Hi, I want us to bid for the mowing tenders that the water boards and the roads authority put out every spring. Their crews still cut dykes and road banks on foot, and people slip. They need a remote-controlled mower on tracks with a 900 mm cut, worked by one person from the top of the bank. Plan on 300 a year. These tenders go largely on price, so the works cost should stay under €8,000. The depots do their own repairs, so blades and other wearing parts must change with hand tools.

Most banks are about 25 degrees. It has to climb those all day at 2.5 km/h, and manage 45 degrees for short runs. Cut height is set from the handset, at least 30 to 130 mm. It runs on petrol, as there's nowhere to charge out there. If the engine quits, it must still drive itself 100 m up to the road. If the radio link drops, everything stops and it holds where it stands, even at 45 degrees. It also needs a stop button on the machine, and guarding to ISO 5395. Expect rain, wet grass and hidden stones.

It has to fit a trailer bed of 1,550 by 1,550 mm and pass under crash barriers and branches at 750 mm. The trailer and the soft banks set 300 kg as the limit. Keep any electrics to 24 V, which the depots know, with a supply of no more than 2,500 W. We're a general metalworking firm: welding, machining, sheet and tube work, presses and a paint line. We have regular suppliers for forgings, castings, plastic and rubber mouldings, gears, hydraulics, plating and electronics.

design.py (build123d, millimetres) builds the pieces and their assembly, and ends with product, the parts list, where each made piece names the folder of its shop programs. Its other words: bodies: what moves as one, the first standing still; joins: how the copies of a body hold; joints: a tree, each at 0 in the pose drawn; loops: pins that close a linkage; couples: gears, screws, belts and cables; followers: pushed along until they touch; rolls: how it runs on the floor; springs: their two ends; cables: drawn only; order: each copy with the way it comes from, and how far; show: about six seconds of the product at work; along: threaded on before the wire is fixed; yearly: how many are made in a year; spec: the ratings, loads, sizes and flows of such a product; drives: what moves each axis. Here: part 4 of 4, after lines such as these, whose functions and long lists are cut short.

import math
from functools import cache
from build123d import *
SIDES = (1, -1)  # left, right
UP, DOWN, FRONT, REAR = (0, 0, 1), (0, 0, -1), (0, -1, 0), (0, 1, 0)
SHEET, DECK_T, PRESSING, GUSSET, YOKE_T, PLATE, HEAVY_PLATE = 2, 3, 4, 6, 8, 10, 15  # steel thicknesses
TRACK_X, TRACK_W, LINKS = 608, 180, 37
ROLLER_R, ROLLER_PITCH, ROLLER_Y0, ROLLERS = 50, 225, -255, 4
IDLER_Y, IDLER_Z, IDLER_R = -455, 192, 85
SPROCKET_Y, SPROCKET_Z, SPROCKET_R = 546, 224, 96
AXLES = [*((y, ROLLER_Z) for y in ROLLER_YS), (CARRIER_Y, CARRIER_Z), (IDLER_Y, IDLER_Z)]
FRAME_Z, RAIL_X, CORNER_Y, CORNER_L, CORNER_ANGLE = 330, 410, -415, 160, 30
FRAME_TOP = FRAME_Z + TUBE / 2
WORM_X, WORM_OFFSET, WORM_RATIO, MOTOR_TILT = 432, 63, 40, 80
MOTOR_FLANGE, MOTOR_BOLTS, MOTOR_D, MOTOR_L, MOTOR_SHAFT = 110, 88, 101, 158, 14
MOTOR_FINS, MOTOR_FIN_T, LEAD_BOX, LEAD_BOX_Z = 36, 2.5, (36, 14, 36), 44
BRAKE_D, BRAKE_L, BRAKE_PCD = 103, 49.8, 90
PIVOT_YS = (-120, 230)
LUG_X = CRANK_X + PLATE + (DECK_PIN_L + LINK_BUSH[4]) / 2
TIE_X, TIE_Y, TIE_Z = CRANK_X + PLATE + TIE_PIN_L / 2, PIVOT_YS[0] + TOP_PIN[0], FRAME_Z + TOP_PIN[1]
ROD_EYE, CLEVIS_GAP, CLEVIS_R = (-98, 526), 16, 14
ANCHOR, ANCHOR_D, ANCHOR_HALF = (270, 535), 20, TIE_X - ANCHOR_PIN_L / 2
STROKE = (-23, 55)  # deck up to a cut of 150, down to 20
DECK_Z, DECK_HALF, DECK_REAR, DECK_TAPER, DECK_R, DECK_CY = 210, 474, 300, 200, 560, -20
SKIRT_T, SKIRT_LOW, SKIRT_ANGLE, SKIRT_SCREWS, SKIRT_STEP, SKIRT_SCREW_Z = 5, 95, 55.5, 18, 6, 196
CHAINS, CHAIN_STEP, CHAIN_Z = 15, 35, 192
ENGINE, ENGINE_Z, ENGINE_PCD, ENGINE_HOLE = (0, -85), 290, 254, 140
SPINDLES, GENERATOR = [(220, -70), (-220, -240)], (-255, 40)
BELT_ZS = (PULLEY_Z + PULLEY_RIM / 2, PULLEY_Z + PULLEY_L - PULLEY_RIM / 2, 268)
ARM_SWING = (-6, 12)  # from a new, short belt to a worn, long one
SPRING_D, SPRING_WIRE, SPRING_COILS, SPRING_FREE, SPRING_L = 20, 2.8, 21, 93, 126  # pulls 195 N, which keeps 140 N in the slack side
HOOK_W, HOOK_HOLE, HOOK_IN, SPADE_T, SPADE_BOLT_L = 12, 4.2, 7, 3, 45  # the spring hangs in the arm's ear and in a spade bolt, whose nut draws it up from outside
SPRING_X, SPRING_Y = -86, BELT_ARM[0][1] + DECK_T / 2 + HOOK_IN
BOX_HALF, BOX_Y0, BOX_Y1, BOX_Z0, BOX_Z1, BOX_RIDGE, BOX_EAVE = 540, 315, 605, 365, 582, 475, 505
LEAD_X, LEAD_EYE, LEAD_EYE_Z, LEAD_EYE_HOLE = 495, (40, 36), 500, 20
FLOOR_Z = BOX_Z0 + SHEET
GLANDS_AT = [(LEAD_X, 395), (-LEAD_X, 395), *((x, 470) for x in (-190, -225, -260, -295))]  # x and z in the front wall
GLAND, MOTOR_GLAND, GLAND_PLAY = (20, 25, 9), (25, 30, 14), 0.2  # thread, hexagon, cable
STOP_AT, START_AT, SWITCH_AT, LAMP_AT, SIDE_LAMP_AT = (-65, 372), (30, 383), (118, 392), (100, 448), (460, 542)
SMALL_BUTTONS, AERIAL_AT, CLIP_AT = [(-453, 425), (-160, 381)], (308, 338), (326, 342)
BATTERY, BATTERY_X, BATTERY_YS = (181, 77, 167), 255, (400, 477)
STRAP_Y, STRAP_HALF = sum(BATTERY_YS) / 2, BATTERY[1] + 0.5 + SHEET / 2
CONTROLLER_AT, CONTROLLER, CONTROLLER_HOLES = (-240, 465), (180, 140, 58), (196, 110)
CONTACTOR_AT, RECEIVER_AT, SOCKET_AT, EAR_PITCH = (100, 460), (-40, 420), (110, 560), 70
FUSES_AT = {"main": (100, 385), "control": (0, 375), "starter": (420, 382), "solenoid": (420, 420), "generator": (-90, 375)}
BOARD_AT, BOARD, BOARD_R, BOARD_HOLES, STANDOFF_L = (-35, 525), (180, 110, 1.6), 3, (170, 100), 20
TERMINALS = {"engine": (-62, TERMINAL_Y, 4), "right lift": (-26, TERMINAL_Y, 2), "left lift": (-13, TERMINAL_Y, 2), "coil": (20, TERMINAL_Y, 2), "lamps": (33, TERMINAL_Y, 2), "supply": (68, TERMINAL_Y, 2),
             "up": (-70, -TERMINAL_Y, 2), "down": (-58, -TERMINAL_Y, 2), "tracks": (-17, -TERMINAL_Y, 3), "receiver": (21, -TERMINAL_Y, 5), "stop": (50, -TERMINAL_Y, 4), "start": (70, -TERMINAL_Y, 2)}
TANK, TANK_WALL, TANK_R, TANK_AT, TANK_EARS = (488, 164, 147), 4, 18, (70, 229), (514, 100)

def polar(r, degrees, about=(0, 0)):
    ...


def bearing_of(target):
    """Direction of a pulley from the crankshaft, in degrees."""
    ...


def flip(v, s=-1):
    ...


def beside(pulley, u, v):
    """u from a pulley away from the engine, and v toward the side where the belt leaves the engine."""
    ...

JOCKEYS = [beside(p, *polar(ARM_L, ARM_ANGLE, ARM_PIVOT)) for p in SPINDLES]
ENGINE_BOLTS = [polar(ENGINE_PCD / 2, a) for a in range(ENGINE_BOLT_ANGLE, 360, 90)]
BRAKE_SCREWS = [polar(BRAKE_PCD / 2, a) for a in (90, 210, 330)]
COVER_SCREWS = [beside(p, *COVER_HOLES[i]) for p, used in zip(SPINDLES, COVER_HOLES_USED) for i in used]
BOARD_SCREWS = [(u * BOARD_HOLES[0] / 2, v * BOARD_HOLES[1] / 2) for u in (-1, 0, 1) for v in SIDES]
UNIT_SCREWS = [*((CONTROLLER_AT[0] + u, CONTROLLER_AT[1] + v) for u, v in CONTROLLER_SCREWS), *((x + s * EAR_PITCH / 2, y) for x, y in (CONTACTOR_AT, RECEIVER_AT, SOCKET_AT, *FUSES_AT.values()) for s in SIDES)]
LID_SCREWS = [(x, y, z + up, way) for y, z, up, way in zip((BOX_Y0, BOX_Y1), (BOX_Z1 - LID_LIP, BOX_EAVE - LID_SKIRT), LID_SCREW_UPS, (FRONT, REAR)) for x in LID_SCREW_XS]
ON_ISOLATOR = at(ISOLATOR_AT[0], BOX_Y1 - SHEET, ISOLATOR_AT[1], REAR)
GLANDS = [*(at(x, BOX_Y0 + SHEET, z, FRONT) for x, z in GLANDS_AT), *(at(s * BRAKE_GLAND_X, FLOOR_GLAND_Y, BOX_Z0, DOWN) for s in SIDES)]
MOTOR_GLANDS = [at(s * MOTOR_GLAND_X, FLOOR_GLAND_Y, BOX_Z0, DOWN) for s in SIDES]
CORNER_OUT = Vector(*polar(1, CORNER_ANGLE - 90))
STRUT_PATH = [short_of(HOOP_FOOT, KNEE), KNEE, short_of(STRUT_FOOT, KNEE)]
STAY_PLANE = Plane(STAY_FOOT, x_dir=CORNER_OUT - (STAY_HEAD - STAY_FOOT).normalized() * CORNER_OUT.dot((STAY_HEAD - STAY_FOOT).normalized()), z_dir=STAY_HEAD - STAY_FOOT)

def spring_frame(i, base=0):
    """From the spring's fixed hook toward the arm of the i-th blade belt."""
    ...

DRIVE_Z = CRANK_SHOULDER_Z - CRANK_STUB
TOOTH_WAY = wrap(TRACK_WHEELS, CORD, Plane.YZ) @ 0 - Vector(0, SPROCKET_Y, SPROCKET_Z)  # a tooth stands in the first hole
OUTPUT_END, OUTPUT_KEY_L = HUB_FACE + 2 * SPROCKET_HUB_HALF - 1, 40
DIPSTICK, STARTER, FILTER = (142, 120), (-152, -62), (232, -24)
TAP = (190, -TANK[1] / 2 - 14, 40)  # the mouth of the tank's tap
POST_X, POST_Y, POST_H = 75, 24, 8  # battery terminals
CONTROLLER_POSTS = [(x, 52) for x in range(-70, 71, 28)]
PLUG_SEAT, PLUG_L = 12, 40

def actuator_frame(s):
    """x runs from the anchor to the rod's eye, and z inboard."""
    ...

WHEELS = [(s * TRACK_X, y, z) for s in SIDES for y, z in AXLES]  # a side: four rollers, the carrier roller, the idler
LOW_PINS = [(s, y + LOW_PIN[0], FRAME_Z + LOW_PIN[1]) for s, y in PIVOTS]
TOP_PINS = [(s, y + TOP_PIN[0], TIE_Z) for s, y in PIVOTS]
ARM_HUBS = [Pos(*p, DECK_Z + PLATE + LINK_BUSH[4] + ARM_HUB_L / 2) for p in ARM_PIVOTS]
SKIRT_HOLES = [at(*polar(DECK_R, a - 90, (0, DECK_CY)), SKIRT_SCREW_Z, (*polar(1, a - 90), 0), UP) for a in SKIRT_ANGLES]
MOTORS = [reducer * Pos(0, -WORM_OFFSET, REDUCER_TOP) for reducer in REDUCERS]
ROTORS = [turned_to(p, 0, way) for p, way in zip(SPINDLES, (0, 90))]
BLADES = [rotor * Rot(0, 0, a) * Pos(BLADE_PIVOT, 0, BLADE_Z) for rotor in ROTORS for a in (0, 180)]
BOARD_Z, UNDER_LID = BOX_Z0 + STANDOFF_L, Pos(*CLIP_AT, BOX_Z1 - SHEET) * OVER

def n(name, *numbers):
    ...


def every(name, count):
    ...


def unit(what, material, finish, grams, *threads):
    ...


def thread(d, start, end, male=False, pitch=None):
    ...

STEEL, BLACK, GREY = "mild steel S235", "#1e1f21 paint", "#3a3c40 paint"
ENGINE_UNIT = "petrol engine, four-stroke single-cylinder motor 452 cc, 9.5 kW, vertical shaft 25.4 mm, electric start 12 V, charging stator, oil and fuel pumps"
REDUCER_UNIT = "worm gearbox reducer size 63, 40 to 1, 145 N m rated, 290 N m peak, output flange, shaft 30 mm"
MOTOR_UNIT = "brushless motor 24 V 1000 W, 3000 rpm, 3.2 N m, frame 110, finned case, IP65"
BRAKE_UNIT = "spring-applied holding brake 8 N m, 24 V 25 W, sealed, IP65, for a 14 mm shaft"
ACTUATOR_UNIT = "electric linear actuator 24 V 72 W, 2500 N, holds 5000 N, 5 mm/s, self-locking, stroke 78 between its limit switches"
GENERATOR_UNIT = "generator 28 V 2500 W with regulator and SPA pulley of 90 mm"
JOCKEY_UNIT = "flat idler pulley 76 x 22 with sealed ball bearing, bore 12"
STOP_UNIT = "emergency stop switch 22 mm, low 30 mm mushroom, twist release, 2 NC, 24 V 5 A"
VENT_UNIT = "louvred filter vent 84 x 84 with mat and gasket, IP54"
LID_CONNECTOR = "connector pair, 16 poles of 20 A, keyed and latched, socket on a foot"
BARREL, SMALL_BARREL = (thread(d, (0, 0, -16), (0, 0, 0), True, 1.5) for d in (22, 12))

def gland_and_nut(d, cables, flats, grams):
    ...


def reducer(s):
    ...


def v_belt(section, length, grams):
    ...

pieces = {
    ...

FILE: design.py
    **dict(zip(("Cable gland", "Gland nut"), gland_and_nut(GLAND[0], "6 to 13", 26, 13))), **dict(zip(("Motor gland", "Motor gland nut"), gland_and_nut(MOTOR_GLAND[0], "9 to 17", 32, 20))),
    "Vent": unit(VENT_UNIT, "ABS", "black plastic", 34), "Vent mat": unit(VENT_UNIT, "foam", "dark grey plastic", 1),
    "Grommet": {**unit("rubber grommet for a 20 mm hole, 20 x 15, 3 mm panel", "rubber", "black rubber", 2), "flexible": True},
    "Lid seal": unit("self-adhesive closed-cell EPDM sponge strip 10 x 6, 2.7 m", "foam", "black rubber", 25),
    "Lead clip": unit("nylon P-clip 3 mm, 10 wide, M5, black", "pa6", "black plastic", 1),
    "Track": unit("rubber track 180 x 72 x 37, steel cord and forged links", "rubber", "black rubber", 18000),
    "Left belt": v_belt("B, 17 x 11", 813, 155), "Right belt": v_belt("B, 17 x 11", 914, 175),
    "Generator belt": unit("cogged narrow V-belt XPA, 12.7 x 9, datum length 907", "rubber", "black rubber", 100),
    "Jockey hub": unit(JOCKEY_UNIT, "steel", "zinc steel", 50), "Jockey wheel": unit(JOCKEY_UNIT, "steel", "zinc steel", 280),
    "Left reducer": reducer(1), "Right reducer": reducer(-1),
    "Output shaft": unit(REDUCER_UNIT, "steel", "bright steel", 2700, thread(12, (0, 0, OUTPUT_END), (0, 0, OUTPUT_END - 28))),
    "Worm": unit(REDUCER_UNIT, "steel", "bright steel", 480),
    "Motor case": unit(MOTOR_UNIT, "aluminium", BLACK, 1300, *[thread(5, (x, y, MOTOR_L), (x, y, MOTOR_L - 13)) for x, y in BRAKE_SCREWS]),
    "Motor stator": unit(MOTOR_UNIT, "electrical steel and copper", "copper", 2500), "Motor rotor": unit(MOTOR_UNIT, "steel and magnets", "bright steel", 1400),
    "Brake body": unit(BRAKE_UNIT, "mild steel S235", "zinc steel", 1750), "Brake disc": unit(BRAKE_UNIT, "steel hub, aluminium disc with linings", "black linings", 145),
    "Actuator body": unit(ACTUATOR_UNIT, "aluminium and steel", GREY, 1700), "Actuator tube": unit(ACTUATOR_UNIT, "aluminium", "aluminium", 200), "Actuator rod": unit(ACTUATOR_UNIT, "stainless steel", "chrome", 500),
    "Engine block": unit(ENGINE_UNIT, "aluminium", "#333436 paint", 17000, *[thread(8, (x, y, 0), (x, y, 19)) for x, y in ENGINE_BOLTS]),
    "Engine shroud": unit(ENGINE_UNIT, "pp", "#2c2d30 plastic", 1200), "Intake screen": unit(ENGINE_UNIT, "pp", "#1a1a1b plastic", 150), "Air cleaner": unit(ENGINE_UNIT, "pp", "#2c2d30 plastic", 600),
    "Rocker cover": unit(ENGINE_UNIT, "aluminium", "#8b8d90 paint", 400), "Muffler": unit(ENGINE_UNIT, "steel", "#4b4a46 paint", 1600),
    "Oil cap": unit(ENGINE_UNIT, "pa6", "#e3b93a plastic", 40), "Fuel filter": unit(ENGINE_UNIT, "pa6", "#8a5428 plastic", 30),
    "Crankshaft": unit(ENGINE_UNIT, "ductile iron", "bright steel", 11000, thread(11.11, (0, 0, DRIVE_Z - ENGINE_Z + 1), (0, 0, DRIVE_Z - ENGINE_Z + 37), pitch=1.27)),
    "Generator": unit(GENERATOR_UNIT, "aluminium", "#55575a paint", 4200),
    "Generator rotor": unit(GENERATOR_UNIT, "steel", "zinc steel", 2600),
    "Fuel tank": unit("fuel tank 10 L with roll-over vent cap, weighted pick-up and tap", "HDPE", "#151516 plastic", 1300),
    "Battery": unit("sealed lead battery 12 V 20 Ah", "ABS", "black plastic", 5900),
    "Motor controller": unit("two-channel brushless motor controller 24 V, 2 x 120 A peak, with fan and brake outputs", "aluminium", "light grey paint", 1500),
    "Contactor": unit("DC contactor 200 A, coil 24 V 8 W", "pa6", "black plastic", 400),
    **{f"{name} fuse": unit(f"fuse holder with {amps} A bolt-down fuse", "pa6", "black plastic", 90) for name, amps in (("Main", 175), ("Control", 15), ("Starter", 100), ("Generator", 125))},
    "Solenoid fuse": unit("fuse holder with 7.5 A blade fuse", "pa6", "black plastic", 40),
    "Isolator": unit("sealed battery isolator switch 200 A, 22 mm panel mount with gasket, IP65, with key", "pa6", "#8e1c2a plastic", 130, BARREL),
    "Lid socket": unit(LID_CONNECTOR, "pa6", "grey plastic", 40), "Lid plug": unit(LID_CONNECTOR, "pa6", "grey plastic", 30),
    "Receiver": unit("radio receiver 2.4 GHz, 7 channels, 5 V, fail-safe", "ABS", "black plastic", 20),
    "Stop button": unit(STOP_UNIT, "pa6", "grey plastic", 46, BARREL), "Stop head": unit(STOP_UNIT, "pa6", "#8e1c2a plastic", 9),
    "Start button": unit("push button 22 mm, momentary, raised, 1 NO", "pa6", "black plastic", 35, BARREL),
    "Main switch": unit("push switch 22 mm, latching, 42 mm bezel, 24 V 15 A", "stainless steel 304", "stainless steel", 55, BARREL),
    "Signal lamp": unit("signal lamp 22 mm, LED, 24 V, red, flat lens", "pc", "#b02a30 plastic", 18, BARREL),
    "Small button": unit("push button 12 mm, momentary, 1 NO, 2 A", "pa6", "black plastic", 8, SMALL_BARREL),
    "Aerial": unit("stub aerial 2.4 GHz, panel mount 12 mm", "ABS", "#1d5a45 plastic", 12, SMALL_BARREL),
    "Panel nut": unit("thin panel nut M22x1.5, hexagon 27, 3 thick, brass", "brass", "nickel", 6, thread(22, (0, 0, 0), (0, 0, 3), pitch=1.5)),
    "Small nut": unit("thin panel nut M12x1.5, hexagon 15, 3 thick, brass", "brass", "nickel", 2, thread(12, (0, 0, 0), (0, 0, 3), pitch=1.5)),
}
for name in ("Bumper bolt", "Pinch bolt", "Lid screw"):
    pieces[name]["finish"] = "blackened steel"
X_AXIS = [1, 0, 0]
HANDS = {1: "left", 2: "right"}  # copy numbers of what stands on both sides
WHEEL_NAMES = [f"{hand} {wheel}" for hand in HANDS.values() for wheel in (*(f"roller {i + 1}" for i in range(ROLLERS)), "carrier", "idler")]
WHEEL_COPIES = [*n("Roller", 1, 2, 3, 4, 5), "Idler-1", *n("Roller", 6, 7, 8, 9, 10), "Idler-2"]
ENGINE_PARTS = [f"{name}-1" for name in ("Engine block", "Engine shroud", "Intake screen", "Air cleaner", "Rocker cover", "Muffler", "Oil cap", "Fuel filter")]
BELT_BOX = ["Left belt wall-1", "Generator wall-1", "Right belt wall-1"]


def pair(name, i):
    """The two copies that belong to the i-th of something."""
    return n(name, 2 * i - 1, 2 * i)


def one(i, *names):
    return [f"{name}-{i}" for name in names]


def crank_parts(i):
    return [*one(i, "Pivot shaft", "Bell crank", "Crank washer", "Crank bolt", "Cross bolt", "Cross nut", "Tie pin", "Tie nut", "Deck pin", "Deck nut"), *pair("Shim ring", i)]


bodies = {
    "frame": n("Cross member", 1),
    **{name: [copy, *pair("Wheel bearing outer", i)] for i, (name, copy) in enumerate(zip(WHEEL_NAMES, WHEEL_COPIES), 1)},
    **{f"{hand} sprocket": one(i, "Output shaft", "Sprocket key", "Sprocket", "Hub washer", "Hub bolt") for i, hand in HANDS.items()},
    **{f"{hand} motor rotor": one(i, "Motor rotor", "Worm", "Brake disc") for i, hand in HANDS.items()},
    "rear cranks": [*crank_parts(2), *crank_parts(4), "Torque tube-1"],
    **{f"{hand} front crank": [*crank_parts(2 * i - 1), f"Pivot collar-{i}"] for i, hand in HANDS.items()},
    **{f"{hand} tie bar": [*one(i, "Tie bar", "Clevis pin", "Clevis nut"), *pair("Tie eye", i), *pair("Clevis lug", i), *pair("Tie bush", 2 * i - 1), *pair("Tie bush", 2 * i)] for i, hand in HANDS.items()},
    **{f"{hand} actuator": one(i, "Actuator body", "Actuator tube") for i, hand in HANDS.items()},
    **{f"{hand} rod": one(i, "Actuator rod") for i, hand in HANDS.items()},
    "deck": [*one(1, "Deck shell", "Deck wall", "Skirt", "Rear flap", "Flap strip", "Engine plate", "Generator", "Left belt", "Right belt", "Generator belt", "Belt hatch"), *BELT_BOX, *ENGINE_PARTS,
             *every("Skirt screw", SKIRT_SCREWS), *every("Skirt nut", SKIRT_SCREWS), *every("Guard chain", CHAINS), *every("Chain screw", CHAINS), *every("Chain nut", CHAINS),
             *every("Housing bolt", 8), *every("Cover screw", len(COVER_SCREWS)), *(copy for name in ("Engine bolt", "Spindle bearing outer", "Hatch screw", "Hatch nut") for copy in every(name, 4)),
             *(copy for name in ("Deck rib", "Slotted lug", "Deck lug", "Deck bush", "Rod foot", "Foot bolt", "Height rod", "Rod washer", "Rod bolt", "Generator washer", "Generator bolt", "Generator nut",
                                 "Arm boss", "Arm pin", "Jockey spring", "Spade bolt", "Spade nut", "Spindle housing", "Belt cover") for copy in every(name, 2))],
    "crankshaft": one(1, "Crankshaft", "Crankshaft key", "Engine pulley", "Crankshaft washer", "Crankshaft bolt"),
    **{f"{hand} jockey arm": [*one(i, "Jockey arm", "Arm hub", "Jockey spacer", "Jockey hub", "Jockey bolt", "Jockey nut"), *pair("Arm bush", i)] for i, hand in HANDS.items()},
    "generator rotor": ["Generator rotor-1"],
    **{f"{hand} jockey": one(i, "Jockey wheel") for i, hand in HANDS.items()},
    **{f"{hand} rotor": [*one(i, "Spindle", "Bearing spacer", "Pulley spacer", "Spindle key", "Spindle pulley", "Pulley washer", "Pulley bolt", "Blade bar"), *one(i + 2, "Hub washer", "Hub bolt"),
                         *(copy for name in ("Spindle bearing inner", "Blade bush", "Blade bolt", "Blade nut") for copy in pair(name, i))] for i, hand in HANDS.items()},
    **{f"blade {i}": one(i, "Blade") for i in range(1, 5)},
}

# All welds are MIG fillets or butts, made in jigs before the powder coat. The corners between the deck's own flanges are welded too, and not listed
# Every screw without a lock nut goes in with medium thread locker, which is not listed as a join
welds = [
    *[[f"{a}-{i}", f"{b}-{i}"] for i in HANDS for a, b in (("Corner tube", "Rail"), ("Rail stub", "Rail"), ("Leg plate", "Rail stub"), ("Anchor post", "Rail"), ("Post brace", "Rail"), ("Post brace", "Anchor post"), ("Track beam", "Roller channel"),
                                                          ("Carrier bracket", "Roller channel"), ("Idler guide", "Roller channel"), ("Tension plate", "Idler guide"), ("Yoke shank", "Idler yoke"), ("Shank cap", "Yoke shank"),
                                                          ("Gauge guide", "Rail"), ("Arm hub", "Jockey arm"))],
    *[[f"{a}-{i}", b] for i in HANDS for a, b in (("Rail", "Cross member-1"), ("Corner tube", "Nose tube-1"), ("Drive plate", "Cross member-1"), ("Drive plate", "Cross member-2"))],
    *[[f"Outrigger-{2 * i - k}", f"{b}-{i}"] for i in HANDS for k, names in ((1, ("Leg plate", "Idler guide")), (0, ("Drive plate", "Track beam"))) for b in (*names, "Roller channel")],
    *[[copy, f"{b}-{i}"] for i in HANDS for a, b in (("Pivot housing", "Rail"), ("Tie eye", "Tie bar"), ("Clevis lug", "Tie bar"), ("Weld nut", "Idler guide")) for copy in pair(a, i)],
    *[[f"Frame sleeve-{k}", tube] for k, tube in enumerate((*n("Corner tube", 1, 1, 2, 2), *n("Cross member", 1, 2, 1, 2)), 1)],
    ["Nose tab-1", "Nose tube-1"], ["Tank tray-1", "Cross member-1"], ["Stone guard-1", "Cross member-1"], *[[copy, "Box tub-1"] for copy in ("Left box end-1", "Right box end-1", *every("Lead eye", 2))],
    *[[copy, "Deck shell-1"] for copy in ("Deck wall-1", *BELT_BOX, *(copy for name in ("Deck rib", "Slotted lug", "Deck lug", "Rod foot", "Arm boss") for copy in every(name, 2)))],
    *[[copy, "Engine plate-1"] for copy in BELT_BOX],
    ["Bumper bar-1", "Bumper bow-1"], ["Bumper hoop-1", "Bumper bow-1"],
    *[joint for i, hand in HANDS.items() for strut, stay in [(f"{hand.title()} strut-1", f"{hand.title()} stay-1")] for joint in ([strut, "Bumper bow-1"], [strut, "Bumper bar-1"], [stay, strut], [f"Bumper foot-{i}", stay])],
]
# The plastic bushes are sold about 0.1 over their seats, and drawn as pressed in
presses = [
    *[[copy, wheel] for i, wheel in enumerate(WHEEL_COPIES, 1) for copy in pair("Wheel bearing outer", i)],
    *[[copy, f"{seat}-{i}"] for i in range(1, 5) for bush, seat in (("Pivot bush", "Pivot housing"), ("Tie bush", "Tie eye")) for copy in pair(bush, i)],
    *[one(i, "Deck bush", "Deck lug") for i in HANDS],
    *[[copy, f"{seat}-{i}"] for i in HANDS for ring, seat in (("Spindle bearing outer", "Spindle housing"), ("Arm bush", "Arm hub")) for copy in pair(ring, i)],
    *[[copy, "Deck shell-1"] for copy in every("Hatch nut", 4)],
    *[[copy, "Box tub-1"] for copy in (*every("Lid nut", len(LID_SCREWS)), *every("Floor nut", len(UNIT_SCREWS) + 2), *every("Vent nut", 8), *every("Standoff", len(BOARD_SCREWS)))],
]


def hinge(name, on, point, axis=X_AXIS, moves=None, **more):
    return {"name": name, "type": "hinge", "on": on, "moves": moves or name, "at": list(point), "axis": list(axis), **more}


ROD_WAY = list(actuator_frame(1).x_axis.direction)
joints = [
    *[hinge(f"{hand} track", "frame", (s * TRACK_X, SPROCKET_Y, SPROCKET_Z), moves=f"{hand} sprocket") for s, hand in zip(SIDES, HANDS.values())],
    *[hinge(f"{hand} motor rotor", "frame", motor.position, motor.z_axis.direction) for motor, hand in zip(MOTORS, HANDS.values())],
    *[hinge(name, "frame", wheel) for name, wheel in zip(WHEEL_NAMES, WHEELS)],
    hinge("rear cranks", "frame", (0, PIVOT_YS[1], FRAME_Z)),
    hinge("deck", "rear cranks", (LUG_X, *LOW_PINS[1][1:])),
    *[joint for s, hand in zip(SIDES, HANDS.values()) for joint in (
        hinge(f"{hand} front crank", "frame", (s * RAIL_X, PIVOT_YS[0], FRAME_Z)),
        hinge(f"{hand} tie bar", "rear cranks", (s * TIE_X, *TOP_PINS[1][1:])),
        hinge(f"{hand} actuator", "frame", (s * TIE_X, *ANCHOR)),
        {"name": f"{hand} lift", "type": "slide", "on": f"{hand} actuator", "moves": f"{hand} rod", "at": [s * TIE_X, *ROD_EYE], "axis": ROD_WAY, "range": list(STROKE)})],
    hinge("crankshaft", "deck", (*ENGINE, ENGINE_Z), DOWN),
    hinge("generator rotor", "deck", (*GENERATOR, ENGINE_Z), DOWN),
    *[hinge(f"{hand} rotor", "deck", (*p, DECK_Z), DOWN) for p, hand in zip(SPINDLES, HANDS.values())],
    *[hinge(f"{hand} jockey arm", "deck", place.position, UP, range=list(ARM_SWING)) for place, hand in zip(ARM_HUBS, HANDS.values())],
    *[hinge(f"{hand} jockey", f"{hand} jockey arm", (*p, z), DOWN) for p, z, hand in zip(JOCKEYS, BELT_ZS, HANDS.values())],
    *[hinge(f"blade {i}", f"{HANDS[(i + 1) // 2]} rotor", place.position, UP, holds_by="load") for i, place in enumerate(BLADES, 1)],
]
loops = [{"between": between, "at": point, "axis": X_AXIS, **more} for s, hand in zip(SIDES, HANDS.values()) for between, point, more in (
    (["deck", f"{hand} front crank"], [s * LUG_X, *LOW_PINS[0][1:]], {"type": "slot", "along": list(REAR)}),
    ([f"{hand} front crank", f"{hand} tie bar"], [s * TIE_X, *TOP_PINS[0][1:]], {}),
    ([f"{hand} rod", f"{hand} tie bar"], [s * TIE_X, *ROD_EYE], {}))]
couples = [
    *[{"follows": f"{hand} motor rotor", "drive": f"{hand} track", "ratio": WORM_RATIO, "between": one(i, "Worm", "Output shaft"), "unit": True} for i, hand in HANDS.items()],
    *[{"follows": name, "drive": f"{HANDS[i]} track", "between": [copy, f"Sprocket-{i}"], "belt": f"Track-{i}"} for k, (name, copy) in enumerate(zip(WHEEL_NAMES, WHEEL_COPIES)) for i in [k // len(AXLES) + 1]],
    *[{"follows": f"{hand} {body}", "drive": "crankshaft", "between": [f"{wheel}-{i}", "Engine pulley-1"], "belt": f"{hand.title()} belt-1", **more}
      for i, hand in HANDS.items() for body, wheel, more in (("rotor", "Spindle pulley", {}), ("jockey", "Jockey wheel", {"crossed": True}))],
    {"follows": "generator rotor", "drive": "crankshaft", "between": ["Generator rotor-1", "Engine pulley-1"], "belt": "Generator belt-1"},
]
followers = [{"joint": f"{hand} jockey arm", "between": [f"Jockey wheel-{i}", f"{hand.title()} belt-1"], "toward": 1} for i, hand in HANDS.items()]
springs = [{"copy": f"Jockey spring-{i}", "from": ["deck", list(spring_frame(i - 1).position)], "to": [f"{hand} jockey arm", list((spring_frame(i - 1) * Pos(0, 0, SPRING_L)).position)]} for i, hand in HANDS.items()]
drives = [
    # 3.2 N m x 40 x 73 %: both tracks pull 1800 N all day, which climbs 28 degrees on grass, and 3600 N for a short while
    # 75 rpm on nine teeth of 72 mm is 2.9 km/h; on the level, at the generator's 28 V, it makes 3.5
    *[{"joint": f"{hand} track", "by": one(i, "Motor stator", "Motor rotor"), "rated": 93, "peak": 186, "speed": 450, "brake": True} for i, hand in HANDS.items()],
    # An actuator has no brake: its lead screw locks itself
    *[{"joint": f"{hand} lift", "by": one(i, "Actuator body", "Actuator rod"), "rated": 2500, "peak": 3000, "speed": 5, "brake": True} for i, hand in HANDS.items()],
    # 3300 rpm gives 79 m/s at the blade tips. The blades turn whenever the engine runs; with it stopped, the mower travels on its batteries
    {"joint": "crankshaft", "by": ["Engine block-1", "Crankshaft-1"], "rated": 27, "peak": 31, "speed": 19800},
]


def put(copies, way=None, travel=60, **more):
    return {"put": [copies] if isinstance(copies, str) else copies, **({"from": list(way), "travel": travel} if way else {}), **more}


def group(name, steps, way, travel):
    return [{"group": name, "steps": steps}, put(f"@{name}", way, travel)]


def on_both(name, way, travel=60):
    """way is given for the left side."""
    return [put(f"{name}-{i}", (s * way[0], way[1], way[2]), travel) for i, s in zip(HANDS, SIDES)]


OUT, IN = (1, 0, 0), (-1, 0, 0)


def wheel_steps(i):
    """Bearings, axle and sleeves go into a wheel on the bench."""
    rings = [one(k, "Wheel bearing outer", "Wheel bearing inner") for k in (2 * i - 1, 2 * i)]
    return [put(WHEEL_COPIES[i - 1]), put(rings[0], OUT, 40), put(f"Axle-{i}", IN, 150), put(rings[1], IN, 40), put(f"Axle sleeve-{2 * i - 1}", OUT, 30), put(f"Axle sleeve-{2 * i}", IN, 30)]


def wheel_in(i, way):
    side, k = divmod(i - 1, len(AXLES))
    bolt = f"Idler bolt-{side + 1}" if AXLES[k][0] == IDLER_Y else f"Axle bolt-{i - side}"
    return [*group(WHEEL_NAMES[i - 1], wheel_steps(i), way, 130), put(bolt, (SIDES[side], 0, 0), 175), put(f"Axle nut-{i}", (-SIDES[side], 0, 0), 18)]


def drive_side(i, s):
    out, hand, way = (s, 0, 0), HANDS[i], MOTORS[i - 1].z_axis.direction
    gear_motor = [
        put([f"{hand.title()} reducer-1", *one(i, "Output shaft", "Worm")]), put(one(i, "Motor case", "Motor stator", "Motor rotor"), way, 80), put(n("Motor screw", *range(4 * i - 3, 4 * i + 1)), way, 30),
        put(one(i, "Brake body", "Brake disc"), way), put(n("Brake screw", *range(3 * i - 2, 3 * i + 1)), way),
    ]
    return [
        *group(f"{hand} gear motor", gear_motor, (-s, 0, 0), 150), put(n("Reducer bolt", *range(4 * i - 3, 4 * i + 1)), out, 32),
        put(f"Sprocket key-{i}", TOOTH_WAY.normalized(), 10), put(f"Sprocket-{i}", out, 130), put(f"Hub washer-{i}", out, 110), put(f"Hub bolt-{i}", out, 110),
    ]


def wheel_side(i):
    first, hand = (i - 1) * len(AXLES), HANDS[i]
    fork = [put(f"Idler yoke-{i}"), put(f"Yoke shank-{i}", REAR), put(f"Shank cap-{i}", REAR), *wheel_in(first + 6, FRONT)]
    return [
        *(step for k in range(1, ROLLERS + 1) for step in wheel_in(first + k, DOWN)), *group(f"{hand} fork", fork, FRONT, 180),
        *group(f"{hand} tensioner", [put(f"Tension bolt-{i}"), put(f"Tension nut-{i}", FRONT, 80)], REAR, 68),
    ]


def track_side(i, s):
    return [
        *wheel_in((i - 1) * len(AXLES) + 5, UP),
        put(f"Track-{i}", in_place="wound"),  # endless: it is levered on with the idler drawn back
        put(pair("Pinch bolt", i), (s, 0, 0), 25),
    ]


def jockey_steps(i):
    """The arm goes down through the window over the spindle, and swings in under the engine plate."""
    side = (0, 0, SIDES[i - 1])
    arm = [put(f"Arm hub-{i}"), put(f"Jockey arm-{i}", side), put(f"Arm bush-{2 * i - 1}", UP, 15), put(f"Arm bush-{2 * i}", DOWN, 15),
           *(put(copies, -Vector(side)) for copies in (f"Jockey spacer-{i}", one(i, "Jockey hub", "Jockey wheel"))), put(f"Jockey bolt-{i}", DOWN, 70), put(f"Jockey nut-{i}", UP)]
    return [
        {"group": f"jockey arm {i}", "steps": arm}, put(f"@jockey arm {i}", UP, 100, turn={"at": list(ARM_HUBS[i - 1].position), "axis": list(UP), "angle": 80}), put(f"Arm pin-{i}", UP, 100),
        put(f"Spade bolt-{i}", path=[*under_plate(i, (0, 70), (-SPRING_X, 0)), [0, 0, 80]]), put(f"Spade nut-{i}", *under_plate(i, (0, -1)), SPADE_BOLT_L),
        put(f"Jockey spring-{i}", path=[*under_plate(i, (-SPRING_X, 0), (0, 15)), [0, 0, 80]]),
    ]


def under_plate(i, *moves):
    """Level moves."""
    return [[*(Vector(beside(SPINDLES[i - 1], *move)) - Vector(SPINDLES[i - 1]))] for move in moves]


def rotor_steps(i):
    rings = [one(k, "Spindle bearing outer", "Spindle bearing inner") for k in (2 * i - 1, 2 * i)]
    key_way = ROTORS[i - 1].x_axis.direction
    hub = [put(f"Spindle housing-{i}"), put(rings[0], DOWN, 30), put(f"Bearing spacer-{i}", UP, 80), put(rings[1], UP, 30), put(f"Spindle-{i}", DOWN, 140)]
    return [
        *group(f"spindle {i}", hub, DOWN, 170), put(n("Housing bolt", *range(4 * i - 3, 4 * i + 1)), UP, 110),
        put(f"Pulley spacer-{i}", UP, 90), put(f"Spindle key-{i}", path=[list(key_way * 10), [0, 0, 80]]), put(f"Spindle pulley-{i}", UP, 90), put(f"Pulley washer-{i}", UP), put(f"Pulley bolt-{i}", UP),
    ]


def cutter_steps(i):
    bar = [put(f"Blade bar-{i}"), put(pair("Blade", i), DOWN), put(pair("Blade bush", i), DOWN), put(pair("Blade bolt", i), DOWN), put(pair("Blade nut", i), UP)]
    return [*group(f"cutter {i}", bar, DOWN, 60), put(f"Hub washer-{i + 2}", DOWN), put(f"Hub bolt-{i + 2}", DOWN)]


engine_steps = [put([*ENGINE_PARTS, "Crankshaft-1"]), put("Crankshaft key-1", OUT, 10), put("Engine pulley-1", DOWN, 90), put("Crankshaft washer-1", DOWN), put("Crankshaft bolt-1", DOWN)]
deck_steps = [
    put("Deck shell-1"), put(every("Hatch nut", 4), UP), put("Deck wall-1", FRONT), put(every("Deck rib", 2), DOWN, 120),
    put([*BELT_BOX, *(copy for name in ("Slotted lug", "Deck lug", "Rod foot", "Arm boss") for copy in every(name, 2))], UP), put("Engine plate-1", UP),
    *on_both("Deck bush", IN, 15),
    put("Skirt-1", FRONT), *[step for i, place in enumerate(SKIRT_HOLES, 1) for step in (put(f"Skirt screw-{i}", place.z_axis.direction, 20), put(f"Skirt nut-{i}", -place.z_axis.direction, 12))],
    put("Rear flap-1", REAR), put("Flap strip-1", REAR), put(every("Guard chain", CHAINS), REAR), put(every("Chain screw", CHAINS), REAR, 35), put(every("Chain nut", CHAINS), FRONT, 15),
    *jockey_steps(1), *jockey_steps(2),
    *rotor_steps(1), *rotor_steps(2), *group("engine", engine_steps, UP, 120), put(every("Engine bolt", 4), DOWN, 120),
    put(one(1, "Generator", "Generator rotor"), UP), put(every("Generator bolt", 2), UP),
    *[put(f"Generator {name}-{i}", path=[[0, 0, -20], [*polar(100, bearing_of(GENERATOR) + 90 * s), 0]]) for name in ("washer", "nut") for i, s in zip(HANDS, SIDES)],
    *[put(belt, in_place="wound") for belt in one(1, "Generator belt", "Right belt", "Left belt")],  # endless: each goes slack under the engine pulley, by the hatch
    *[put(f"Belt cover-{i}", path=[*under_plate(i, (25, 0)), [0, -330, 0]]) for i in HANDS], put(every("Cover screw", len(COVER_SCREWS)), UP, 250),
    put("Belt hatch-1", DOWN), put(every("Hatch screw", 4), DOWN, 20), *cutter_steps(1), *cutter_steps(2),
    put(every("Height rod", 2), UP), put(every("Foot bolt", 2), DOWN),
]
box_steps = [
    put("Box tub-1"), put("Left box end-1", OUT), put("Right box end-1", IN), put(every("Lead eye", 2), FRONT), put(every("Grommet", 2), UP, 15),
    put(n("Lid nut", 1, 2, 3, 4), REAR, 10), put([*n("Lid nut", 5, 6, 7, 8), *every("Vent nut", 8)], FRONT, 10), put(every("Floor nut", len(UNIT_SCREWS) + 2), DOWN), put(every("Standoff", len(BOARD_SCREWS)), DOWN),
    put(every("Cable gland", len(GLANDS_AT)), FRONT), put(every("Gland nut", len(GLANDS_AT)), REAR, 15),
    put([*n("Cable gland", 7, 8), *every("Motor gland", 2)], DOWN), put([*n("Gland nut", 7, 8), *every("Motor gland nut", 2)], UP, 15),
    put(["Isolator-1", *every("Vent", 2), *every("Vent mat", 2)], REAR), put(every("Vent screw", 8), REAR, 15), put("Panel nut-6", FRONT), put("Signal lamp-2", OUT), put("Panel nut-5", IN),
]
lid_steps = [
    put("Box lid-1"), put("Lid seal-1", DOWN), put(one(1, "Stop button", "Stop head"), UP), put([*one(1, "Start button", "Main switch", "Signal lamp", "Aerial", "Clip screw"), *every("Small button", 2)], UP),
    put([*every("Panel nut", 4), *every("Small nut", 3), "Lead clip-1"], DOWN), put("Clip nut-1", DOWN),
]
bumper_steps = [
    put("Bumper bar-1"), put("Left strut-1", (STRUT_PATH[1] - STRUT_PATH[2]).normalized()), put("Right strut-1", flip(STRUT_PATH[1] - STRUT_PATH[2]).normalized()),
    put("Bumper bow-1", (0, 0.65, 0.76)), put("Bumper hoop-1", (0, 0.45, 0.9)),
    put("Left stay-1", -STAY_PLANE.z_dir), put("Right stay-1", -flip(STAY_PLANE.z_dir)), *on_both("Bumper foot", tuple(-CORNER_OUT)),
]


def lift_side(i, s):
    out, inward, hand = (s, 0, 0), (-s, 0, 0), HANDS[i]
    tie = [put(f"Tie bar-{i}"), put(pair("Tie eye", i), OUT), put(pair("Clevis lug", i), UP), put(n("Tie bush", 4 * i - 3, 4 * i - 1), OUT), put(n("Tie bush", 4 * i - 2, 4 * i), IN)]
    return [
        *group(f"{hand} tie", tie, UP, 120), put(pair("Tie pin", i), out), put(pair("Tie nut", i), inward, 10),
        put(one(i, "Actuator body", "Actuator tube", "Actuator rod"), UP, 120), put(f"Anchor pin-{i}", out), put(f"Clevis pin-{i}", out), put(f"Clevis nut-{i}", inward, 25),
    ]


def crank_side(i, s):
    out = (s, 0, 0)
    return [put(n("Shim ring", 4 * i - 2, 4 * i), DOWN), put(pair("Pivot shaft", i), out, 110), put(n("Shim ring", 4 * i - 3, 4 * i - 1), out, 20),
            put(pair("Bell crank", i), path=[[12 * s, 0, 0], [0, 0, -330]]), put(pair("Crank washer", i), out, 260), put(pair("Crank bolt", i), out, 260)]


order = [
    put("Cross member-1"), put(every("Rail", 2), FRONT), put(every("Corner tube", 2), UP), put("Nose tube-1", FRONT), put(every("Rail stub", 2), UP), *on_both("Leg plate", OUT), *on_both("Drive plate", OUT), put("Cross member-2", UP),
    *[put(pair("Frame sleeve", i), flip(CORNER_OUT, s)) for i, s in zip(HANDS, SIDES)], put(n("Frame sleeve", 5, 6, 7, 8), UP),
    put(every("Outrigger", 4), DOWN), put(every("Roller channel", 2), DOWN), put([*every("Idler guide", 2), *every("Track beam", 2), *every("Carrier bracket", 2)], UP), put(every("Tension plate", 2), REAR, 30),
    put([*every("Anchor post", 2), *every("Gauge guide", 2), "Nose tab-1", "Tank tray-1"], UP), put(every("Post brace", 2), UP, 220), put("Stone guard-1", DOWN),
    # The pivot housings are welded in last, and bored in line through both rails
    *[put([*pair("Weld nut", i), *pair("Pivot housing", i)], (s, 0, 0)) for i, s in zip(HANDS, SIDES)],
    put(n("Pivot bush", 1, 3, 6, 8), OUT, 25), put(n("Pivot bush", 2, 4, 5, 7), IN, 25),
    put([*every("Pivot collar", 2), "Torque tube-1"], DOWN), *crank_side(1, 1), *crank_side(2, -1), put(every("Cross bolt", 4), UP, 55), put(every("Cross nut", 4), DOWN, 20),
    *drive_side(1, 1), *drive_side(2, -1), *wheel_side(1), *wheel_side(2),
    put("Fuel tank-1", UP, 200), put(every("Tank washer", 4), UP, 30), put(every("Tank bolt", 4), UP, 30), put(every("Tank nut", 4), DOWN, 20),
    put(every("Collar", 2), UP), put("Anchor rod-1", OUT, 950), put(every("Collar screw", 2), UP),
    *group("deck unit", deck_steps, DOWN, 560), put(every("Rod washer", 2), UP), put(every("Rod bolt", 2), UP),
    *[step for i, s in zip(HANDS, SIDES) for step in (put(f"Deck pin-{2 * i - 1}", (s, 0, 0), 250), put(f"Deck pin-{2 * i}", path=[[35 * s, 0, 0], [0, 0, 400]]), put(pair("Deck nut", i), (-s, 0, 0), 10))],
    *track_side(1, 1), *track_side(2, -1),
    put(every("Box pad", 4), UP), *group("box", box_steps, UP, 260), put(every("Box bolt", 4), UP, 230), put(every("Box nut", 4), DOWN, 25),
    put(one(1, "Motor controller", "Contactor", *(f"{name.title()} fuse" for name in FUSES_AT), "Receiver", "Relay board"), UP, 230), put(one(1, "Lid socket", "Lid plug"), UP, 230),
    put([*every("Unit screw", len(UNIT_SCREWS)), *every("Board screw", len(BOARD_SCREWS))], UP, 20),
    put("Battery-1", UP, 230), put("Battery-2", UP, 230), *group("strap", [put("Battery strap-1"), put("Battery pad-1", DOWN, 180)], UP, 230), put(every("Strap screw", 2), UP, 20),
    *group("lid", lid_steps, UP, 80), put(n("Lid screw", 1, 2, 3, 4), FRONT, 12), put(n("Lid screw", 5, 6, 7, 8), REAR, 12),
    *lift_side(1, 1), *lift_side(2, -1),
    *group("bumper", bumper_steps, FRONT, 200),
    *[step for i, s in zip(HANDS, SIDES) for step in (put(pair("Bumper bolt", i), flip(CORNER_OUT, s), 72), put(pair("Bumper nut", i), -flip(CORNER_OUT, s), 20))],
]


def cable(d, finish, *points):
    """A point is (x, y, z) on the frame, or (body, x, y, z)."""
    spots = [Vector(p[-3:]) for p in points]
    ways = [b - a for a, b in zip([spots[0], *spots], [*spots[1:], spots[-1]])]
    return {"d": d, "finish": f"{finish} rubber", "through": [[p[0] if len(p) > 3 else "frame", list(p[-3:]), list(way.normalized())] for p, way in zip(points, ways)]}


def on_deck(*points):
    return [("deck", *p) for p in points]


def through(gland):
    """Out of the box by a gland."""
    return [tuple((gland * Pos(0, 0, z)).position) for z in (-24, -10, 27, 38)]


def under_lid(point, depth):
    return (*point, BOX_Z1 - depth)


POST_Z, BOARD_TOP = FLOOR_Z + BATTERY[2] + POST_H - 2, BOARD_Z + BOARD[2] + 10
PLUS, LINK_OUT, LINK_IN, MINUS = [(BATTERY_X + u * POST_X, y + v * POST_Y, POST_Z) for u, y, v in ((-1, BATTERY_YS[0], -1), (1, BATTERY_YS[0], -1), (1, BATTERY_YS[1], 1), (-1, BATTERY_YS[1], 1))]
(FUSE_IN, FUSE_OUT), (CONTROL_IN, CONTROL_OUT), (STARTER_OUT, STARTER_IN), (SOLENOID_OUT, SOLENOID_IN), (CHARGE_OUT, CHARGE_IN) = [[(x + s * 18, y, FLOOR_Z + 36) for s in SIDES] for x, y in FUSES_AT.values()]
ISOLATOR_IN, ISOLATOR_OUT = [tuple((ON_ISOLATOR * Pos(*p)).position) for p in ((0, -10, -32), (-10, 0, -32))]
GENERATOR_POSTS = [(GENERATOR[0] + s * 44, GENERATOR[1] - 22, ENGINE_Z + 138) for s in SIDES]
SWITCHED, LIVE = [(CONTACTOR_AT[0], CONTACTOR_AT[1] + s * 14, FLOOR_Z + 78) for s in SIDES]
PLUGS = [(CONTROLLER_AT[0] + x, CONTROLLER_AT[1] + y, FLOOR_Z + CONTROLLER[2] + 10) for x, y in CONTROLLER_POSTS]  # right motor, brakes, signals, left motor, minus, plus
TERMINAL = {name: (BOARD_AT[0] + x, BOARD_AT[1] + y, BOARD_TOP) for name, (x, y, _) in TERMINALS.items()}


def above(point, rise, x=0, y=0):
    return (point[0] + x, point[1] + y, point[2] + rise)


def from_board(name, rise=45, x=0):
    return [above(TERMINAL[name], 0, x), above(TERMINAL[name], rise, x)]


def on_motor(i, *points):
    return [tuple((MOTORS[i] * Pos(*p)).position) for p in points]


def to_socket(k):
    """Into the k-th pair of contacts of the lid's socket."""
    return [(SOCKET_AT[0] - 21 + 7 * k, SOCKET_AT[1] - y, FLOOR_Z + z) for y, z in ((42, 50), (30, 14), (13, 10))]


def from_plug(k):
    """The lid's leads lie in a loop, so that it lifts 450 before its plug is drawn."""
    top = (SOCKET_AT[0] - 17 + 6 * k, SOCKET_AT[1], FLOOR_Z + PLUG_SEAT + PLUG_L)
    return [top, above(top, 30 + 5 * k), *((x, y, z + 5 * k) for x, y, z in ((50, 556, 478), (-380, 556, 478), (-490, 520, 482), (-500, 440, 486), (-440, 385, 490)))]


# Rails: 24 V from two 12 V 20 Ah batteries in series, behind the 175 A main fuse; the generator holds it at 28 V (90 A, behind its own 125 A fuse). The isolator in the minus lead cuts every rail.
#   24 V switched, behind the 200 A contactor: motor controller, 2 x 42 A rated and 2 x 84 A peak, on 25 mm2 leads.
#   24 V control, behind the 15 A control fuse, the main switch and the board's 10 A fuse: lamps, and the latch K5.
#   24 V armed, behind K5: actuators 2 x 3 A; and behind the stop button too: contactor coil 0.33 A, coils of the other relays.
#   5 V, 0.1 A, from the board's regulator: processor and receiver.
#   12 V, 80 A for seconds, from the link between the batteries, behind its own 100 A fuse: starter. The engine's earth lead is its return, and the engine's stator makes good what it draws.
#   12 V, 3 A, from that link behind a 7.5 A fuse: starter solenoid.
# Track motors and their Hall sensors: controller channels 1 and 2, one cable each. Brakes, 2 x 25 W: the controller's brake outputs. Its fan is built in.
# Actuators: 30 A reversing relays K1 and K2; their limit switches are built in. Starter solenoid: K3 and K6 in series. Ignition: K4 earths it when it drops.
# Stop button: one contact drops K5, the other the coils of contactor and relays; either opens the contactor, closes the brakes, and stops lift and engine.
# Freeing it starts nothing: the start button sets K5 again, and only arms the machine. The engine is started from the handset.
# The processor closes the contactor only with a live link and the sticks at rest, and opens it when the link is lost or the handset says stop.
# It drops K4 with it. The handset's engine stop has its own channel and drops K4 alone, so that the mower still drives on its batteries.
# Receiver: aerial lead, and one cable to the board, which passes the two track channels on to the controller.
cables = [
    cable(10, "red", PLUS, (152, 366, 532), (138, 366, 490), above(FUSE_IN, 40), FUSE_IN),
    cable(10, "red", FUSE_OUT, above(FUSE_OUT, 48), (91, 415, 488), above(LIVE, 18), LIVE),
    cable(10, "red", SWITCHED, above(SWITCHED, 20), (60, 490, 502), (-125, 508, 502), above(PLUGS[5], 28), PLUGS[5]),
    cable(10, "black", MINUS, (182, 528, 534), (200, 556, 505), above(ISOLATOR_IN, 35, x=-8), ISOLATOR_IN),
    cable(10, "black", ISOLATOR_OUT, above(ISOLATOR_OUT, 2, x=-40), (150, 574, 458), (60, 574, 464), (-150, 560, 464), (-190, 532, 468), PLUGS[4]),
    cable(10, "black", above(LINK_OUT, 3), (LINK_OUT[0], STRAP_Y, POST_Z + 12), above(LINK_IN, 3)),
    *[cable(14, "black", *inside, *through(MOTOR_GLANDS[i]), *on_motor(i, (s * 8, 110, LEAD_BOX_Z - 12), (0, 78, LEAD_BOX_Z), (0, MOTOR_D / 2 + LEAD_BOX[1] - 4, LEAD_BOX_Z)))
      for i, (s, inside) in enumerate(zip(SIDES, (
          (PLUGS[3], above(PLUGS[3], 18), (-205, 555, 472), (-140, 588, 456), (330, 588, 456), (410, 550, 456), (445, 490, 435)),
          (PLUGS[0], above(PLUGS[0], 12), (-345, 512, 482), (-415, 488, 462)))))],
    *[cable(7, "blue", PLUGS[1], above(PLUGS[1], 30), *inside, *through(GLANDS[len(GLANDS_AT) + i]), *on_motor(i, (-s * 28, 105, 40), (-s * 24, 62, 100), (0, 70, MOTOR_L + 10), (0, BRAKE_D / 2, MOTOR_L + BRAKE_L / 2)))
      for i, (s, inside) in enumerate(zip(SIDES, (((-255, 560, 490), (-200, 584, 476), (-130, 586, 476), (260, 586, 476), (330, 582, 474), (385, 530, 455)), ((-320, 495, 492), (-380, 478, 450)))))],
    cable(5, "grey", *from_board("tracks", 55), (-140, 490, 468), (-235, 500, 468), above(PLUGS[2], 18), PLUGS[2]),
    cable(5, "grey", *from_board("receiver", 25), (-30, 450, 436), (*RECEIVER_AT, FLOOR_Z + 42), (*RECEIVER_AT, FLOOR_Z + 18)),
    cable(3, "black", under_lid(AERIAL_AT, 20), under_lid(AERIAL_AT, 34), (322, 326, 552), *((CLIP_AT[0] + 10, CLIP_AT[1] + y, BOX_Z1 - SHEET - 3) for y in (-8, 8)), (380, 365, 560), (490, 370, 520), (500, 340, 480),
          (400, 332, 490), (70, 338, 490), (-10, 380, 450), (-22, 412, 410), (-22, RECEIVER_AT[1], FLOOR_Z + 18)),
    cable(4, "red", FUSE_OUT, (72, 372, 420), (34, 370, 420), CONTROL_IN),
    cable(4, "red", CONTROL_OUT, above(CONTROL_OUT, 24), (40, 430, 440), (66, 490, 436), *to_socket(0)),
    cable(4, "red", *from_board("supply", 30, 2.5), (62, 540, 432), *to_socket(1)),
    cable(4, "black", *from_board("supply", 40, -2.5), (-20, 562, 452), (-160, 540, 452), PLUGS[4]),
    cable(5, "yellow", *from_board("coil", 35), (40, 500, 432), (58, 466, 420), (CONTACTOR_AT[0] - 25, CONTACTOR_AT[1], FLOOR_Z + 40)),
    *[cable(5, colour, *from_board(name, 32 + 2 * k), (62, 505, 430 + 2 * k), *to_socket(k)) for k, (colour, name) in enumerate((("yellow", "stop"), ("grey", "start"), ("grey", "lamps"), ("grey", "up"), ("grey", "down")), 2)],

    *[cable(5, colour, *from_plug(k), (point[0] - 25, point[1] - 12, 495 + 4 * k), under_lid(point, depth + 16), under_lid(point, depth))
      for k, (colour, point, depth) in enumerate((("yellow", STOP_AT, 47), ("red", SWITCH_AT, 37), ("grey", START_AT, 42), ("grey", LAMP_AT, 42), ("grey", SMALL_BUTTONS[1], 24)))],
    cable(5, "grey", *from_plug(5)[:-1], (-470, 400, 515), under_lid(SMALL_BUTTONS[0], 42), under_lid(SMALL_BUTTONS[0], 24)),
    cable(5, "grey", *from_board("lamps", 50, 2.5), (60, 582, 490), (370, 582, 490), (450, 500, 530), (475, *SIDE_LAMP_AT), (BOX_HALF - 42, *SIDE_LAMP_AT)),
    *[cable(7, "black", *from_board(f"{hand} lift", 50), *inside, *through(gland), (s * LEAD_X, 266, 420), (s * LEAD_X, 292, 470), (s * LEAD_X, 297, LEAD_EYE_Z + 6), (s * (LEAD_X + 12), 286, 536),
            *((f"{hand} actuator", s * (TIE_X + x), y, z) for x, y, z in ((52, 245, 546), (46, 212, 538), (27, 205, 535))))
      for s, hand, gland, inside in zip(SIDES, HANDS.values(), GLANDS, (((30, 420, 462), (130, 346, 462), (400, 346, 462), (485, 378, 425)), ((-110, 400, 462), (-400, 380, 445), (-485, 372, 410))))],
    cable(9, "red", FUSE_OUT, above(FUSE_OUT, 25, x=-8), (20, 396, 448), above(CHARGE_OUT, 28, x=8), CHARGE_OUT),
    *[cable(9, colour, *start, *through(gland), (x, 225, 486), (x, 175, 500), *on_deck(above(post, 52, y=34), above(post, 26), post))
      for colour, gland, x, post, start in zip(("red", "black"), GLANDS[4:], (-245, -295), GENERATOR_POSTS, (
          (CHARGE_IN, above(CHARGE_IN, 30, x=-6), (-225, 378, 462)), (PLUGS[4], above(PLUGS[4], 30, y=-6), (-250, 440, 500), (-284, 380, 480))))],
    cable(9, "black", *on_deck(GENERATOR_POSTS[1], above(GENERATOR_POSTS[1], 14, y=-22), (-270, -52, 425), (-200, -50, 370), (-150, -52, 345), (*polar(116, 163, ENGINE), 336))),  # the engine's earth lead
    cable(9, "red", LINK_OUT, (362, 378, 528), (396, 382, 470), above(STARTER_IN, 25), STARTER_IN),
    cable(4, "red", STARTER_IN, (394, 392, 420), (394, 410, 420), SOLENOID_IN),
    cable(4, "red", SOLENOID_OUT, above(SOLENOID_OUT, 35), (420, 520, 480), (360, 572, 484), (-60, 574, 484), *from_board("engine", 40, 7.5)[::-1]),
    cable(9, "red", STARTER_OUT, above(STARTER_OUT, 22), (420, 350, 440), (340, 340, 425), (130, 340, 425), (-60, 350, 440), (-160, 366, 462), *through(GLANDS[2]), (-192, 225, 486), (-194, 175, 502),
          *on_deck((-184, 40, 490), (-172, -110, 452), (-152, -147, ENGINE_Z + 120))),
    cable(8, "black", *from_board("engine", 50, -2.5), (-130, 440, 485), (-210, 385, 478), *through(GLANDS[3]), (-222, 225, 494), (-214, 175, 516),
          *on_deck((-182, 62, 500), (-164, 24, 430), (-125, 18, 372), (*polar(115, 135, ENGINE), 360))),
    cable(11, "black", (TANK_AT[0] + TAP[0], TANK_AT[1] + TAP[1], FRAME_TOP + DECK_T + TAP[2]), (272, 85, 400), (268, 20, 455), *on_deck((242, -66, 468), (FILTER[0], ENGINE[1] + FILTER[1], 432), (FILTER[0], ENGINE[1] + FILTER[1], ENGINE_Z + 116))),  # fuel hose
]

product = {
    "name": "Remote-controlled tracked slope mower, 900 mm cut",
    "yearly": 300,
    "pieces": pieces,
    "bodies": bodies,
    "joins": [*([*copies, "weld"] for copies in welds), *([*copies, "press"] for copies in presses), ["Lid seal-1", "Box lid-1", "glue"], ["Battery pad-1", "Battery strap-1", "glue"],
              *([*one(i, "Grommet", "Lead eye"), "snap"] for i in HANDS)],
    "joints": joints,
    "loops": loops,
    "couples": couples,
    "followers": followers,
    "springs": springs,
    "drives": drives,
    "rolls": {"along": list(FRONT), "wheels": [[name, copy] for name, copy in zip(WHEEL_NAMES, WHEEL_COPIES) if name[-1] in "14"], "driven_by": "left roller 1"},
    "cables": cables,
    "order": order,
    "show": [
        {"move": {"left lift": STROKE[0]}, "seconds": 1},
        {"move": {"left lift": 40, "crankshaft": 720}, "seconds": 1.5},
        {"move": {"left track": 360, "right track": 360, "crankshaft": 3600}, "seconds": 2.5, "steady": True},
        {"move": {"left lift": 0, "crankshaft": 4320}, "seconds": 1},
    ],
    "spec": {"grams": 300000, "volts": 24, "watts": 2500, "loads": [{"joint": f"{hand} track", "newton_metres": 186} for hand in HANDS.values()]},
}
